**Conical centrifuge bottle with screw cap**

**Who needs it and why**
- Laboratories that spin solids out of large liquid samples, then pour or pipette the liquid off.
- Single use, delivered sterile with its cap on. About 1,000,000 a year.

**What it must do**
- Take 200 mL for a spin or a freezer, and at least 225 mL to the brim.
- Gather the solids at one point. The contents must be visible.
- Show volume from 50 to 200 mL in steps of 25 mL or finer, within 5%.
- Offer at least 9 x 50 mm to write on.
- Admit a 50 mL serological pipette, 18 mm across.

**What it must fit**
- Swinging-bucket adapters of 60.7 mm bore, and racks with 62 to 63 mm holes. No standing on a bench is needed.
- A cushion under the bottle will be made to suit it.
- Height with cap: 155 mm at most.
- Empty mass with cap: 35 g at most, to limit lab waste.

**Loads and handling**
- 7,500 x g with 200 mL, in adapter and cushion.
- No leak at 0.3 bar, upside down, for 10 minutes.
- Opens and closes with a gloved hand: 2 N m and three turns at most.

**Environment**
- -80 °C, closed, with 200 mL of watery sample.
- 121 °C in an autoclave, open.
- Water, buffers, ethanol and dilute bleach.
- No glue or metal may touch the sample.

---

**What the spin does to a thin bottle**

With 200 mL and 30 g of plastic, 7,500 x g loads the base with 0.23 kg x 9.81 x 7,500 = 16.9 kN. The liquid stands about 96 mm deep, so its pressure at the tip is 1,000 x 73,600 x 0.096 = 7.1 MPa.

Could the bottle carry this alone? Just above the cone the pressure is about 4.7 MPa. A 1.3 mm wall of 28.7 mm inside radius would see 4.7 x 28.7 / 1.3 = 104 MPa, while polypropylene yields near 30 MPa. It would need about 4.5 mm of wall and weigh near 90 g, against a limit of 35 g.

So the adapter and cushion carry the load, and the bottle is a liner that must lie close to them. I make the body 60 mm across. In a 60.7 mm bore the wall can stretch by only 0.7 / 60 = 1.2% before it is held, and at the sunk writing panel by 0.75 / 29.6 = 2.5%. The racks are too wide to serve as spin supports.

**The cone against the height**

A 90 degree cone is about 28 mm high. One millilitre of solids fills it to about 20 mm across. A 120 degree cone spreads the same solids to about 24 mm. A 60 degree cone narrows them to 16 mm, but needs about 12 mm more height for the same volume and uses nearly all of the 155 mm. I take 90 degrees, with a blunt tip of 4.5 mm radius. The cushion must match the cone within about 1 degree.

Above the cone, the body runs to a 45 degree shoulder and a narrow neck. The bottle is 137 mm tall and holds about 256 mL to the rim. Frozen, 200 mL swells to about 218 mL, so there is room for it.

**A narrow mouth, for the sake of torque**

The pipette needs 18 mm. A 45 mm mouth would be easier to reach into, but a plug seal's drag grows with the square of its diameter. At 3 N per millimetre of seal and a friction of 0.2, it would drag with 3 x π x 45 x 0.2 x 22.5 = 1.9 N m, almost the whole allowance. A 26.4 mm bore drags with about 0.65 N m, so I take that.

**Two seals without a third piece**

A liner or O-ring would seal, but adds a piece to place and another material against the sample. I mould the seal into the cap instead.

A thin ring hangs from the cap's ceiling into the bore. In a bore of middle size it touches only with an olive, a rounded swelling 26.8 mm across. The 0.4 mm of squeeze is shared between ring and neck. With about 1.1% strain in the ring, 1,100 MPa x 0.011 x 3.6 mm² / 13.4 mm gives about 3 N/mm.

A blown bore varies, so I allow it ±0.21 mm and the plug ±0.08 mm. The squeeze then lies between 0.11 and 0.69 mm. At the loose end about 3 x 0.11 / 0.4 = 0.8 N/mm remains when new, and less in storage, as polypropylene relaxes.

The second seal is a bead on the ceiling, 28 mm in diameter with a 0.3 mm crest, that lands on the flat rim. It is also the stop, and it meets the rim whatever the bore measures. At 1.5 N m, some 0.85 N m is left after the plug's drag. With a lever of 6.3 mm for thread and bead friction, that presses with 135 N, or 5 MPa on 26 mm² of crest.

The olive's middle enters the parallel bore 2 mm before the bead lands, two thirds of a turn. A lead-in from 27 to 26.4 mm guides it.

**A thread that can be blown**

The neck thread is round, 31 mm across, 3 mm in pitch and 1 mm deep. A fine thread would not fill sharply in a blown wall. Two turns lift the cap 6 mm and free it. The lead angle is about 1.8 degrees against a friction angle of 11, so the thread locks itself. In the cap the groove fades only past its two turns, so the bead stops the cap and the thread's end does not.

**One plastic for both pieces**

Both pieces are medical polypropylene. PET softens well below 121 °C, and polyethylene comes too close to melting there. Polypropylene bears water, ethanol and dilute bleach, and is clear enough to read a level through when left natural. Steam would collapse a closed bottle as it cools, so the capped product is sterilised by radiation and needs a radiation-tolerant grade. The cap is coloured teal.

**Blowing the bottle**

A core for a 57.4 mm cavity cannot leave through a 26.4 mm mouth, so the bottle is blown. An injected preform would avoid a weld at the tip, but needs a second set of moulds. I choose an extruded parison and accept the weld, which lies where the cushion supports it.

The parison's thickness is programmed along its length to give an even 1.3 mm, except at the thread, the lead-in and the raised lines. Radii of 12 mm at the knee and 15 mm at the shoulder keep the corners from thinning. A blow pin forms bore, lead-in and rim in the same shot, so nothing is machined.

**Marks that do not touch the adapter**

Printed marks would have to survive ethanol and bleach, so the scale is moulded. Raised marks on a 60 mm body would eat into the adapter's clearance. I sink a field by 0.2 mm and raise the marks inside it by the same, so they end level with the body. The inner wall follows, which keeps the thickness even.

Thirteen lines run from 50 to 200 mL. Each 12.5 mL takes 4.86 mm of height, worked from the inside section with the sunk field allowed for. Beside them a panel, sunk another 0.2 mm, gives a floor of about 10.4 x 57.8 mm. All edges slope, so that they leave the mould.

**Moulding the cap**

The cap is injection moulded and parts at its mouth. It is 34.7 mm across and 13 mm high, with 82 ribs for a gloved grip. An inner core draws first, so the plug can bend inward. Then the threaded core unscrews and the olive, 0.25 mm proud of its stem, slips out. The bore behind the thread is no wider than the thread's crests, 29.4 mm, or that core could not leave.

The top is 2 mm thick, and its underside follows the dish and dimple. The gate's pip ends 0.6 mm below the top face, away from the seals. There are no bought parts.

**Order of assembly**

1. Take tail and neck waste off the bottle at the mould, and let both pieces cool and shrink.
2. Gauge the bore (go 26.19, no-go 26.61 mm), the rim and the plug.
3. Hold the bottle in a conical nest and screw the cap on at 1.5 N m.
4. Leak test, bag, box and irradiate.

**Check against the brief**

- Volume: met, 256 mL to the brim against 225, with room for 200 mL frozen.
- Solids at one point: met by the cone, 1 mL in about 20 mm.
- Visible contents: met by natural polypropylene.
- Scale: missed until numerals are added to the cavity, which so far has only the lines. Their accuracy is to be tested: a mean wall error of 0.3 mm would shift the 50 mL line by 5,450 mm² x 0.3 / 50,000 = 3.3%.
- Writing space: met, 10.4 x 57.8 mm against 9 x 50.
- Pipette: met, 26.19 mm at the smallest bore.
- Adapter and racks: met as drawn, 60 mm with no mark beyond it, and rack holes of 62 mm at least. The blown diameter and the parting line are to be gauged against the 60.7 mm bore.
- Height: met, 139.5 mm.
- Mass: met, about 30 g. The bottle is 22,600 mm² x 1.3 mm x 0.9 g/cm³ = 26 g and the cap about 4 g.
- 7,500 x g: to be tested, above all the weld at the tip, and the unsupported shoulder, on which the cap presses with 0.0037 kg x 73,600 = 270 N. Shoulder and neck, about 5 g, add some 370 N. A loose adapter or a cushion of the wrong angle would overload the wall. If the weld opens, an injected preform must replace the parison; if the shoulder buckles, it needs a thicker wall.
- Leak at 0.3 bar: to be tested, also after storage. An oval bore could lose the plug's contact in places, which leaves the bead to seal, so a limit for ovality has to be worked out.
- Turns: met, two against three. Torque: to be tested against 2 N m. The tightest plug may drag with up to 1.3 N m, which leaves little of the 1.5 N m for the bead: 0.2 N m / 6.3 mm = 32 N. Unless that proves enough, the bore's tolerance must be narrowed.
- -80 °C: to be tested, as polypropylene is brittle there and a knock may crack it. A tougher grade is needed if it does.
- 121 °C: to be tested, with the cap off its thread.
- Chemicals and sterile delivery: the material suits both; to be tested on irradiated samples.
- No glue or metal: met.
- 1,000,000 a year: not shown. Cavities and cycle times have to be worked out.

design.py (build123d, millimetres) builds the pieces and their assembly, and ends with product, the parts list, where each made piece names the folder of its shop programs. Its other words: bodies: what moves as one, the first standing still; joints: a tree, each at 0 in the pose drawn; holds_by: the pair that keeps a setting, or hand, or load; stops: copies that meet at the end of a range; order: each copy with the way it comes from, and how far; show: about six seconds of the product at work; stands: false if it is held, hung or bolted down; comes_out: pulls right out; yearly: how many are made in a year; spec: the ratings, loads, sizes and flows of such a product; lead: screwed in along its way; tolerances: datums, sizes and fits that matter, by piece.

FILE: design.py
"""Conical centrifuge bottle with a plug-seal screw cap: 250 mL to the neck, filled to 200 mL for a spin or a freezer."""
import math

from build123d import *


# Bottle: the tip is at z = 0, and the graduation faces -y
BODY_D = 60  # in a spin the wall bears on an adapter of 60.7 bore at most; racks are 62 to 63
BOTTLE_H = 137
WALL = 1.3
CONE_ANGLE = 90  # included; sits in the maker's own cushion
TIP_R = 4.5
KNEE_R = 12  # between cone and body
SHOULDER_Z = 108
SHOULDER_ANGLE = 45
SHOULDER_R = 15
NECK_D = 29
NECK_R = 3  # between shoulder and neck

# Neck finish: the maker's own round thread, 31 x 3 and 1 deep, one start, right hand; drawn plain in both pieces
THREAD_D = 31
PITCH = 3
TURNS = 2
LAND_H = 3  # plain neck under the rim, round the plug's seat
FLANK = 0.5  # height of the thread's flank
CHAMFER_W, CHAMFER_H = 0.3, 0.8  # lead-in at the rim; the blow pin forms it with the rim and the bore

# Graduation and writing panel, in a sunk field; angles run round the body from -y toward +x
RELIEF = 0.2  # field and panel are sunk by this, and the marks raised, so that none stands beyond the body
FIELD_W, FIELD_H, FIELD_Z, FIELD_R = 51, 67, 34.5, 2.5
PANEL_AT, PANEL_ARC = -36, 21
MARK_AT = -9
LONG_MARK, SHORT_MARK = (25, 0.8), (13, 0.6)  # arc, width
MARKS, MARK_ML = 13, 12.5  # 50 to 200 mL
MARK_Z = 38.6  # the level of 50 mL
BEVEL = 0.25  # width of the sloping edges of field, panel and marks

# Cap: the mouth is at z = 0
CAP_D = 34.7
CAP_H = 13
CAP_R = 1.2  # top edge
CAP_TOP = 2  # also under dish and dimple; the skirt is as thick, but for the thread's groove
DRAFT = 1  # of the skirt
BAND_H = 1  # plain, under the ribs
RIBS, RIB_H = 82, 0.35
FLUTE_W, FLUTE_FLOOR = 1.05, 0.55  # between two ribs, at their crests and roots
DISH_D, DISH_DEPTH, DISH_EDGE = 22.5, 0.3, 1
DIMPLE_D, DIMPLE_DEPTH = 4, 0.5
GATE_D, GATE_H = 1, 0.2  # the pip that the gate leaves on the dimple's floor
MOUTH_D = 32  # passes over the neck's thread and centres the cap
CREST_D = 29.4  # the thread's crests and the plain bore behind them, so that the core unscrews; clears the neck
OVERRUN = 0.5  # past its two full turns the thread's groove runs on, so that the rim is the stop
RUN_OUT, RUN_OUT_R = 1, 1.4  # and then fades into that bore
ROOT_R = 0.3  # corners of the ceiling

# First seal: a plug ring, which touches the bore only with an olive near its free end
PLUG_H, PLUG_WALL, PLUG_DRAFT = 4.5, 0.7, 1
OLIVE_AT, OLIVE_LAND, OLIVE_R = 3.3, 0.6, 1  # middle of its land under the ceiling, length of the land, blends
OLIVE_RISE, OLIVE_RAMP = 0.25, 1  # over the plug's stem, and the length of its back
LEAD_IN = 0.4  # taper of the plug's nose, a side
SQUEEZE = 0.4  # of the olive, on the diameter
BORE_TOL, PLUG_TOL = 0.21, 0.08  # plus or minus, on the diameter: the olive is squeezed in every bottle that passes

# Second seal, and the stop: a bead under the ceiling, which the thread presses on the rim whatever the bore measures
BEAD_D, BEAD_H, BEAD_ROOT, BEAD_CREST = 28, 0.5, 0.7, 0.3

BORE_D = NECK_D - 2 * WALL
THREAD_TOP = BOTTLE_H - LAND_H - FLANK
THREAD_FOOT = THREAD_TOP - TURNS * PITCH
ROOM_R = BODY_D / 2 - WALL
SUNK_ARC = 2 * math.asin(FIELD_W / 2 / ROOM_R) + math.radians(PANEL_ARC)  # where the wall steps in, behind field and panel
MARK_STEP = 1000 * MARK_ML / (math.pi * ROOM_R**2 - SUNK_ARC * ROOM_R * RELIEF)
SCALE_H = (MARKS - 1) * MARK_STEP
CEILING = CAP_H - CAP_TOP
CAP_Z = BOTTLE_H + BEAD_H - CEILING
CAP_THREAD_FOOT, CAP_THREAD_TOP = THREAD_FOOT - CAP_Z, THREAD_TOP - CAP_Z
DIMPLE_R = (DIMPLE_D**2 / 4 + DIMPLE_DEPTH**2) / (2 * DIMPLE_DEPTH)
DIMPLE_Z = CAP_H - DISH_DEPTH - DIMPLE_DEPTH
OLIVE_D = BORE_D + SQUEEZE
PLUG_BORE = OLIVE_D - 2 * (OLIVE_RISE + PLUG_WALL)  # at the nose


def tan(angle):
    return math.tan(math.radians(angle))


def at_level(sketch, level):
    """The corners of a section that lie at one height."""
    return sketch.vertices().filter_by_position(Axis.Y, level - 0.01, level + 0.01)


def bottle_section(inset):
    """Half the section of the bottle's outside (inset 0), or of the room in it (inset WALL)."""
    body, neck = BODY_D / 2 - inset, NECK_D / 2 - inset
    apex = TIP_R - (TIP_R - inset) / math.sin(math.radians(CONE_ANGLE / 2))
    knee = apex + body / tan(CONE_ANGLE / 2)
    shoulder = SHOULDER_Z - inset * tan(SHOULDER_ANGLE / 2)
    throat = shoulder + (body - neck) / tan(SHOULDER_ANGLE)
    side = [(body, knee), (body, shoulder), (neck, throat), (neck, BOTTLE_H)]
    with BuildSketch() as section:
        Polygon((0, apex), *side, *[(-x, z) for x, z in reversed(side)], align=None)
        fillet(at_level(section, apex), TIP_R - inset)
        fillet(at_level(section, knee), KNEE_R - inset)
        fillet(at_level(section, shoulder), SHOULDER_R - inset)
        fillet(at_level(section, throat), NECK_R + inset)
        split(bisect_by=Plane.YZ)
    return section.sketch


def patch(r, rise, start, arc, height):
    """A patch on a drum of radius r, centred on z = 0, raised or (rise < 0) sunk, with sloping edges so that it leaves the mould."""
    inset, far = math.degrees(BEVEL / r), math.copysign(r / 2, rise)
    end = [(r - far, 0), (r, 0), (r + rise, inset), (r + far, inset)]  # radius, angle
    plan = end + [(radius, arc - angle) for radius, angle in reversed(end)]
    with BuildPart() as relief:
        with BuildSketch(Plane.XZ.rotated((0, 0, start - 90))):
            with Locations((r, 0)):
                Trapezoid(height + 2 * BEVEL, 2 * abs(rise), math.degrees(math.atan2(abs(rise), BEVEL)), rotation=math.copysign(90, -rise))
        revolve(revolution_arc=arc)
        with BuildSketch(Plane.XY.rotated((0, 0, start - 90))):
            Polygon(*[Vector(radius, 0).rotate(Axis.Z, angle) for radius, angle in plan], align=None)
        extrude(amount=height, both=True, mode=Mode.INTERSECT)
    return relief.part


def bottle_body(inset):
    """The bottle's outside (inset 0) or the room in it (inset WALL): the blown wall follows field and panel."""
    floor = BODY_D / 2 - inset - RELIEF
    with BuildPart() as field:
        with BuildSketch(Plane.XZ):
            with Locations((0, FIELD_Z + FIELD_H / 2)):
                RectangleRounded(FIELD_W, FIELD_H, FIELD_R)
        extrude(amount=BODY_D)
        Cylinder(floor, 2 * BOTTLE_H, mode=Mode.SUBTRACT)
        chamfer(field.faces().filter_by(GeomType.CYLINDER).sort_by(SortBy.AREA)[-1].edges(), BEVEL)
    with BuildPart() as body:
        with BuildSketch(Plane.XZ):
            add(bottle_section(inset))
        revolve()
        add(field.part, mode=Mode.SUBTRACT)
        # Writing panel
        with Locations((0, 0, MARK_Z + SCALE_H / 2)):
            add(patch(floor, -RELIEF, PANEL_AT, PANEL_ARC, SCALE_H), mode=Mode.SUBTRACT)
    return body.part


def bottle_outside():
    """The solid shape that the blow mould gives."""
    with BuildPart() as outside:
        add(bottle_body(0))
        # Neck thread, plain at its major diameter
        with BuildSketch(Plane.XZ):
            Polygon((NECK_D / 2, THREAD_FOOT - FLANK), (THREAD_D / 2, THREAD_FOOT), (THREAD_D / 2, THREAD_TOP),
                    (NECK_D / 2, THREAD_TOP + FLANK), align=None)
        revolve()
        # Graduation
        for k in range(MARKS):
            arc, width = SHORT_MARK if k % 2 else LONG_MARK
            with Locations((0, 0, MARK_Z + k * MARK_STEP)):
                add(patch(BODY_D / 2 - RELIEF, RELIEF, MARK_AT, arc, width))
    return outside.part


def make_bottle():
    with BuildPart() as bottle:
        add(bottle_outside())
        add(bottle_body(WALL), mode=Mode.SUBTRACT)
        # Lead-in
        with Locations((0, 0, BOTTLE_H - CHAMFER_H / 2)):
            Cone(BORE_D / 2, BORE_D / 2 + CHAMFER_W, CHAMFER_H, mode=Mode.SUBTRACT)
    return bottle.part


def top_hollow(drop):
    """Half the section of dish and dimple in the top face (drop 0), or of their bulge under the ceiling (drop CAP_TOP)."""
    face = CAP_H - drop
    with BuildSketch() as section:
        with Locations((0, face)):
            Trapezoid(DISH_D, DISH_DEPTH, math.degrees(math.atan2(DISH_DEPTH, DISH_EDGE)), rotation=180, align=(Align.CENTER, Align.MIN))
        with Locations((0, DIMPLE_Z + DIMPLE_R)):
            Circle(DIMPLE_R + drop)
        Rectangle(CAP_D, face, align=Align.MIN, mode=Mode.INTERSECT)
    return section.sketch


def cap_room():
    """The room under the cap, round the plug: the shape that the mould's cores give."""
    olive, stem, nose = OLIVE_D / 2, OLIVE_D / 2 - OLIVE_RISE, CEILING - PLUG_H
    upper, lower = CEILING - OLIVE_AT + OLIVE_LAND / 2, CEILING - OLIVE_AT - OLIVE_LAND / 2
    fading, faded = CAP_THREAD_TOP + OVERRUN, CAP_THREAD_TOP + OVERRUN + RUN_OUT
    with BuildPart() as room:
        with BuildSketch(Plane.XZ) as section:
            Polygon((0, 0), (MOUTH_D / 2, 0), (THREAD_D / 2, CAP_THREAD_FOOT), (THREAD_D / 2, fading),
                    (CREST_D / 2, faded), (CREST_D / 2, CEILING), (0, CEILING), align=None)
            fillet(at_level(section, fading) + at_level(section, faded), RUN_OUT_R)
            # Plug ring: stem, olive and tapered nose
            Polygon((stem, CEILING), (PLUG_BORE / 2 - PLUG_H * tan(PLUG_DRAFT), CEILING), (PLUG_BORE / 2, nose), (olive - LEAD_IN, nose),
                    (olive, lower), (olive, upper), (stem, upper + OLIVE_RAMP), align=None, mode=Mode.SUBTRACT)
            fillet(at_level(section, CEILING).sort_by(Axis.X)[1:], ROOT_R)
            fillet([at_level(section, level).sort_by(Axis.X)[0] for level in (lower, upper, upper + OLIVE_RAMP)], OLIVE_R)
            # Rim bead
            with Locations((BEAD_D / 2, CEILING)):
                Trapezoid(BEAD_ROOT, BEAD_H, math.degrees(math.atan2(2 * BEAD_H, BEAD_ROOT - BEAD_CREST)), rotation=180,
                          align=(Align.CENTER, Align.MIN), mode=Mode.SUBTRACT)
            add(top_hollow(CAP_TOP), mode=Mode.SUBTRACT)
        revolve()
    return room.part


def cap_outside():
    """The solid shape that the mould's cavity gives."""
    r = CAP_D / 2
    with BuildPart() as flute:
        with BuildSketch(Plane.XY.offset(BAND_H)):
            with Locations((r - BAND_H * tan(DRAFT), 0)):
                Polygon((-RIB_H, -FLUTE_FLOOR / 2), (0, -FLUTE_W / 2), (RIB_H, 0),
                        (0, FLUTE_W / 2), (-RIB_H, FLUTE_FLOOR / 2), align=None)
        extrude(amount=CAP_H, dir=(-tan(DRAFT), 0, 1))
    with BuildPart() as outside:
        with BuildSketch(Plane.XZ) as section:
            Polygon((0, 0), (r, 0), (r - CAP_H * tan(DRAFT), CAP_H), (0, CAP_H), align=None)
            fillet(at_level(section, CAP_H).sort_by(Axis.X)[-1], CAP_R)
            add(top_hollow(0), mode=Mode.SUBTRACT)
            # Gate pip
            Rectangle(GATE_D / 2, DIMPLE_Z + GATE_H, align=Align.MIN)
        revolve()
        with PolarLocations(0, RIBS):
            add(flute.part, mode=Mode.SUBTRACT)
    return outside.part


def make_cap():
    with BuildPart() as cap:
        add(cap_outside())
        add(cap_room(), mode=Mode.SUBTRACT)
    return cap.part


if __name__ == "__main__":
    assembly = Compound(children=[
        Location((0, 0, 0)) * make_bottle(),  # Bottle-1
        Location((0, 0, CAP_Z)) * make_cap(),  # Cap-1
    ])

NECK_THREAD = {"male": True, "d": THREAD_D, "pitch": PITCH, "from": [0, 0, THREAD_TOP], "to": [0, 0, THREAD_FOOT]}
CAP_THREAD = {"male": False, "d": THREAD_D, "pitch": PITCH, "from": [0, 0, CAP_THREAD_FOOT], "to": [0, 0, CAP_THREAD_TOP]}
OPEN = 360 * TURNS  # the thread lets go, and the cap lifts off
SEALED = 360 * (OLIVE_AT - BEAD_H - CHAMFER_H) / PITCH  # the olive is in the bore from here until the rim stops the cap
CAP_GRIP = [CAP_D / 2, 0, CAP_Z + CAP_H / 2]
BODY_GRIP = [BODY_D / 2, 0, FIELD_Z + FIELD_H]
PLUG_AND_THREAD = ["Cap-1", "Bottle-1"]

product = {
    "name": "Conical centrifuge bottle with screw cap",
    "yearly": 1000000,
    "pieces": {
        "Bottle": {"folder": "bottle", "material": "PP medical", "finish": "frosted clear plastic", "threads": [NECK_THREAD]},
        "Cap": {"folder": "cap", "material": "PP medical", "finish": "#007f87 plastic", "threads": [CAP_THREAD]},
    },
    "bodies": {"bottle": ["Bottle-1"], "cap": ["Cap-1"]},
    "joints": [{"name": "cap", "type": "screw", "on": "bottle", "moves": "cap", "at": [0, 0, CAP_Z], "axis": [0, 0, 1],
                "pitch": PITCH, "range": [0, OPEN], "comes_out": True, "holds_by": PLUG_AND_THREAD}],
    "stops": [{"joint": "cap", "at": 0, "between": ["Cap-1", "Bottle-1"]}],  # bead on rim
    # The cap is lowered straight, and screwed for its last two turns only
    "order": [{"put": ["Bottle-1"]}, {"put": ["Cap-1"], "from": [0, 0, 1], "travel": 20, "lead": PITCH, "at": [0, 0, CAP_Z]}],
    "show": [{"move": {"cap": OPEN}, "seconds": 3}, {"move": {"cap": 0}, "seconds": 3}],
    "stands": False,  # it is held by a hand, a rack or the bucket's cushion
    # The plug seal: the neck's bore, and the olive and stem, which one core forms
    "tolerances": {
        "Bottle": {"features": [{"at": [0, 0, CAP_Z + CEILING - OLIVE_AT], "d": BORE_D, "size": [-BORE_TOL, BORE_TOL]}]},
        "Cap": {"features": [{"at": [0, 0, CEILING - OLIVE_AT], "d": OLIVE_D, "size": [-PLUG_TOL, PLUG_TOL]},
                             {"at": [0, 0, CEILING - OLIVE_RAMP], "d": OLIVE_D - 2 * OLIVE_RISE, "size": [-PLUG_TOL, PLUG_TOL]}]},
    },
    "spec": {
        "size": [BODY_D, BODY_D, CAP_Z + CAP_H], "grams": 30,
        # -80 C is with 200 mL at most, which freezes to 218 in a room of 256
        # 121 C is with the cap off its thread, as nothing else relieves it; 7500 g is in a close adapter with a matching cushion
        "wetted": ["Bottle-1", "Cap-1"], "meets": ["water", "ethanol", "bleach"], "range_c": [-80, 121], "bar": 0.3, "rcf": 7500,
        "loads": [{"in": "Bottle-1", "bar": 0.3}, {"joint": "cap", "newton_metres": 1.7}],
        # The way past plug and thread, which the seal shuts; liquid is poured through the mouth with the cap off
        "flows": [{"of": "water", "bar": 0.3, "in": [0, 0, SHOULDER_Z], "out": [(NECK_D + MOUTH_D) / 4, 0, CAP_Z],
                   "open": {"cap": OPEN}, "shut": {"cap": 0}}],
        "acts": [
            {"act": "lift", "mate": "rack", "grip": "Bottle-1", "at": BODY_GRIP, "by": ["weight, empty"],
             "curve": [[0, 0], [1, 0.3], [80, 0.3]], "source": "worked"},
            {"act": "screw cap open", "joint": "cap", "from": 0, "to": OPEN, "grip": "Cap-1", "at": CAP_GRIP, "hold": "Bottle-1",
             "by": [PLUG_AND_THREAD], "source": "worked",
             "curve": [[0, 0], [3, 900], [15, 650], [SEALED, 600], [SEALED + 90, 10], [OPEN, 10]]},
            {"act": "lift cap off", "mate": "its own neck", "grip": "Cap-1", "at": CAP_GRIP, "hold": "Bottle-1", "by": ["weight"],
             "curve": [[0, 0], [1, 0.03], [15, 0.03]], "source": "worked"},
            {"act": "screw cap close", "joint": "cap", "from": OPEN, "to": 0, "grip": "Cap-1", "at": CAP_GRIP, "hold": "Bottle-1",
             "by": [PLUG_AND_THREAD], "source": "worked",
             "curve": [[OPEN, 10], [SEALED + 90, 10], [SEALED, 650], [15, 700], [0, 1500]]},
            {"act": "tube from hole", "mate": "bucket adapter with conical cushion", "grip": "Cap-1", "at": CAP_GRIP, "hold": "bucket",
             "by": ["weight with 200 mL", "cone in its cushion"], "source": "weight worked, breakaway guessed",
             "curve": [[0, 0], [1, 4], [3, 2.3], [100, 2.3]]},
        ],
    },
}
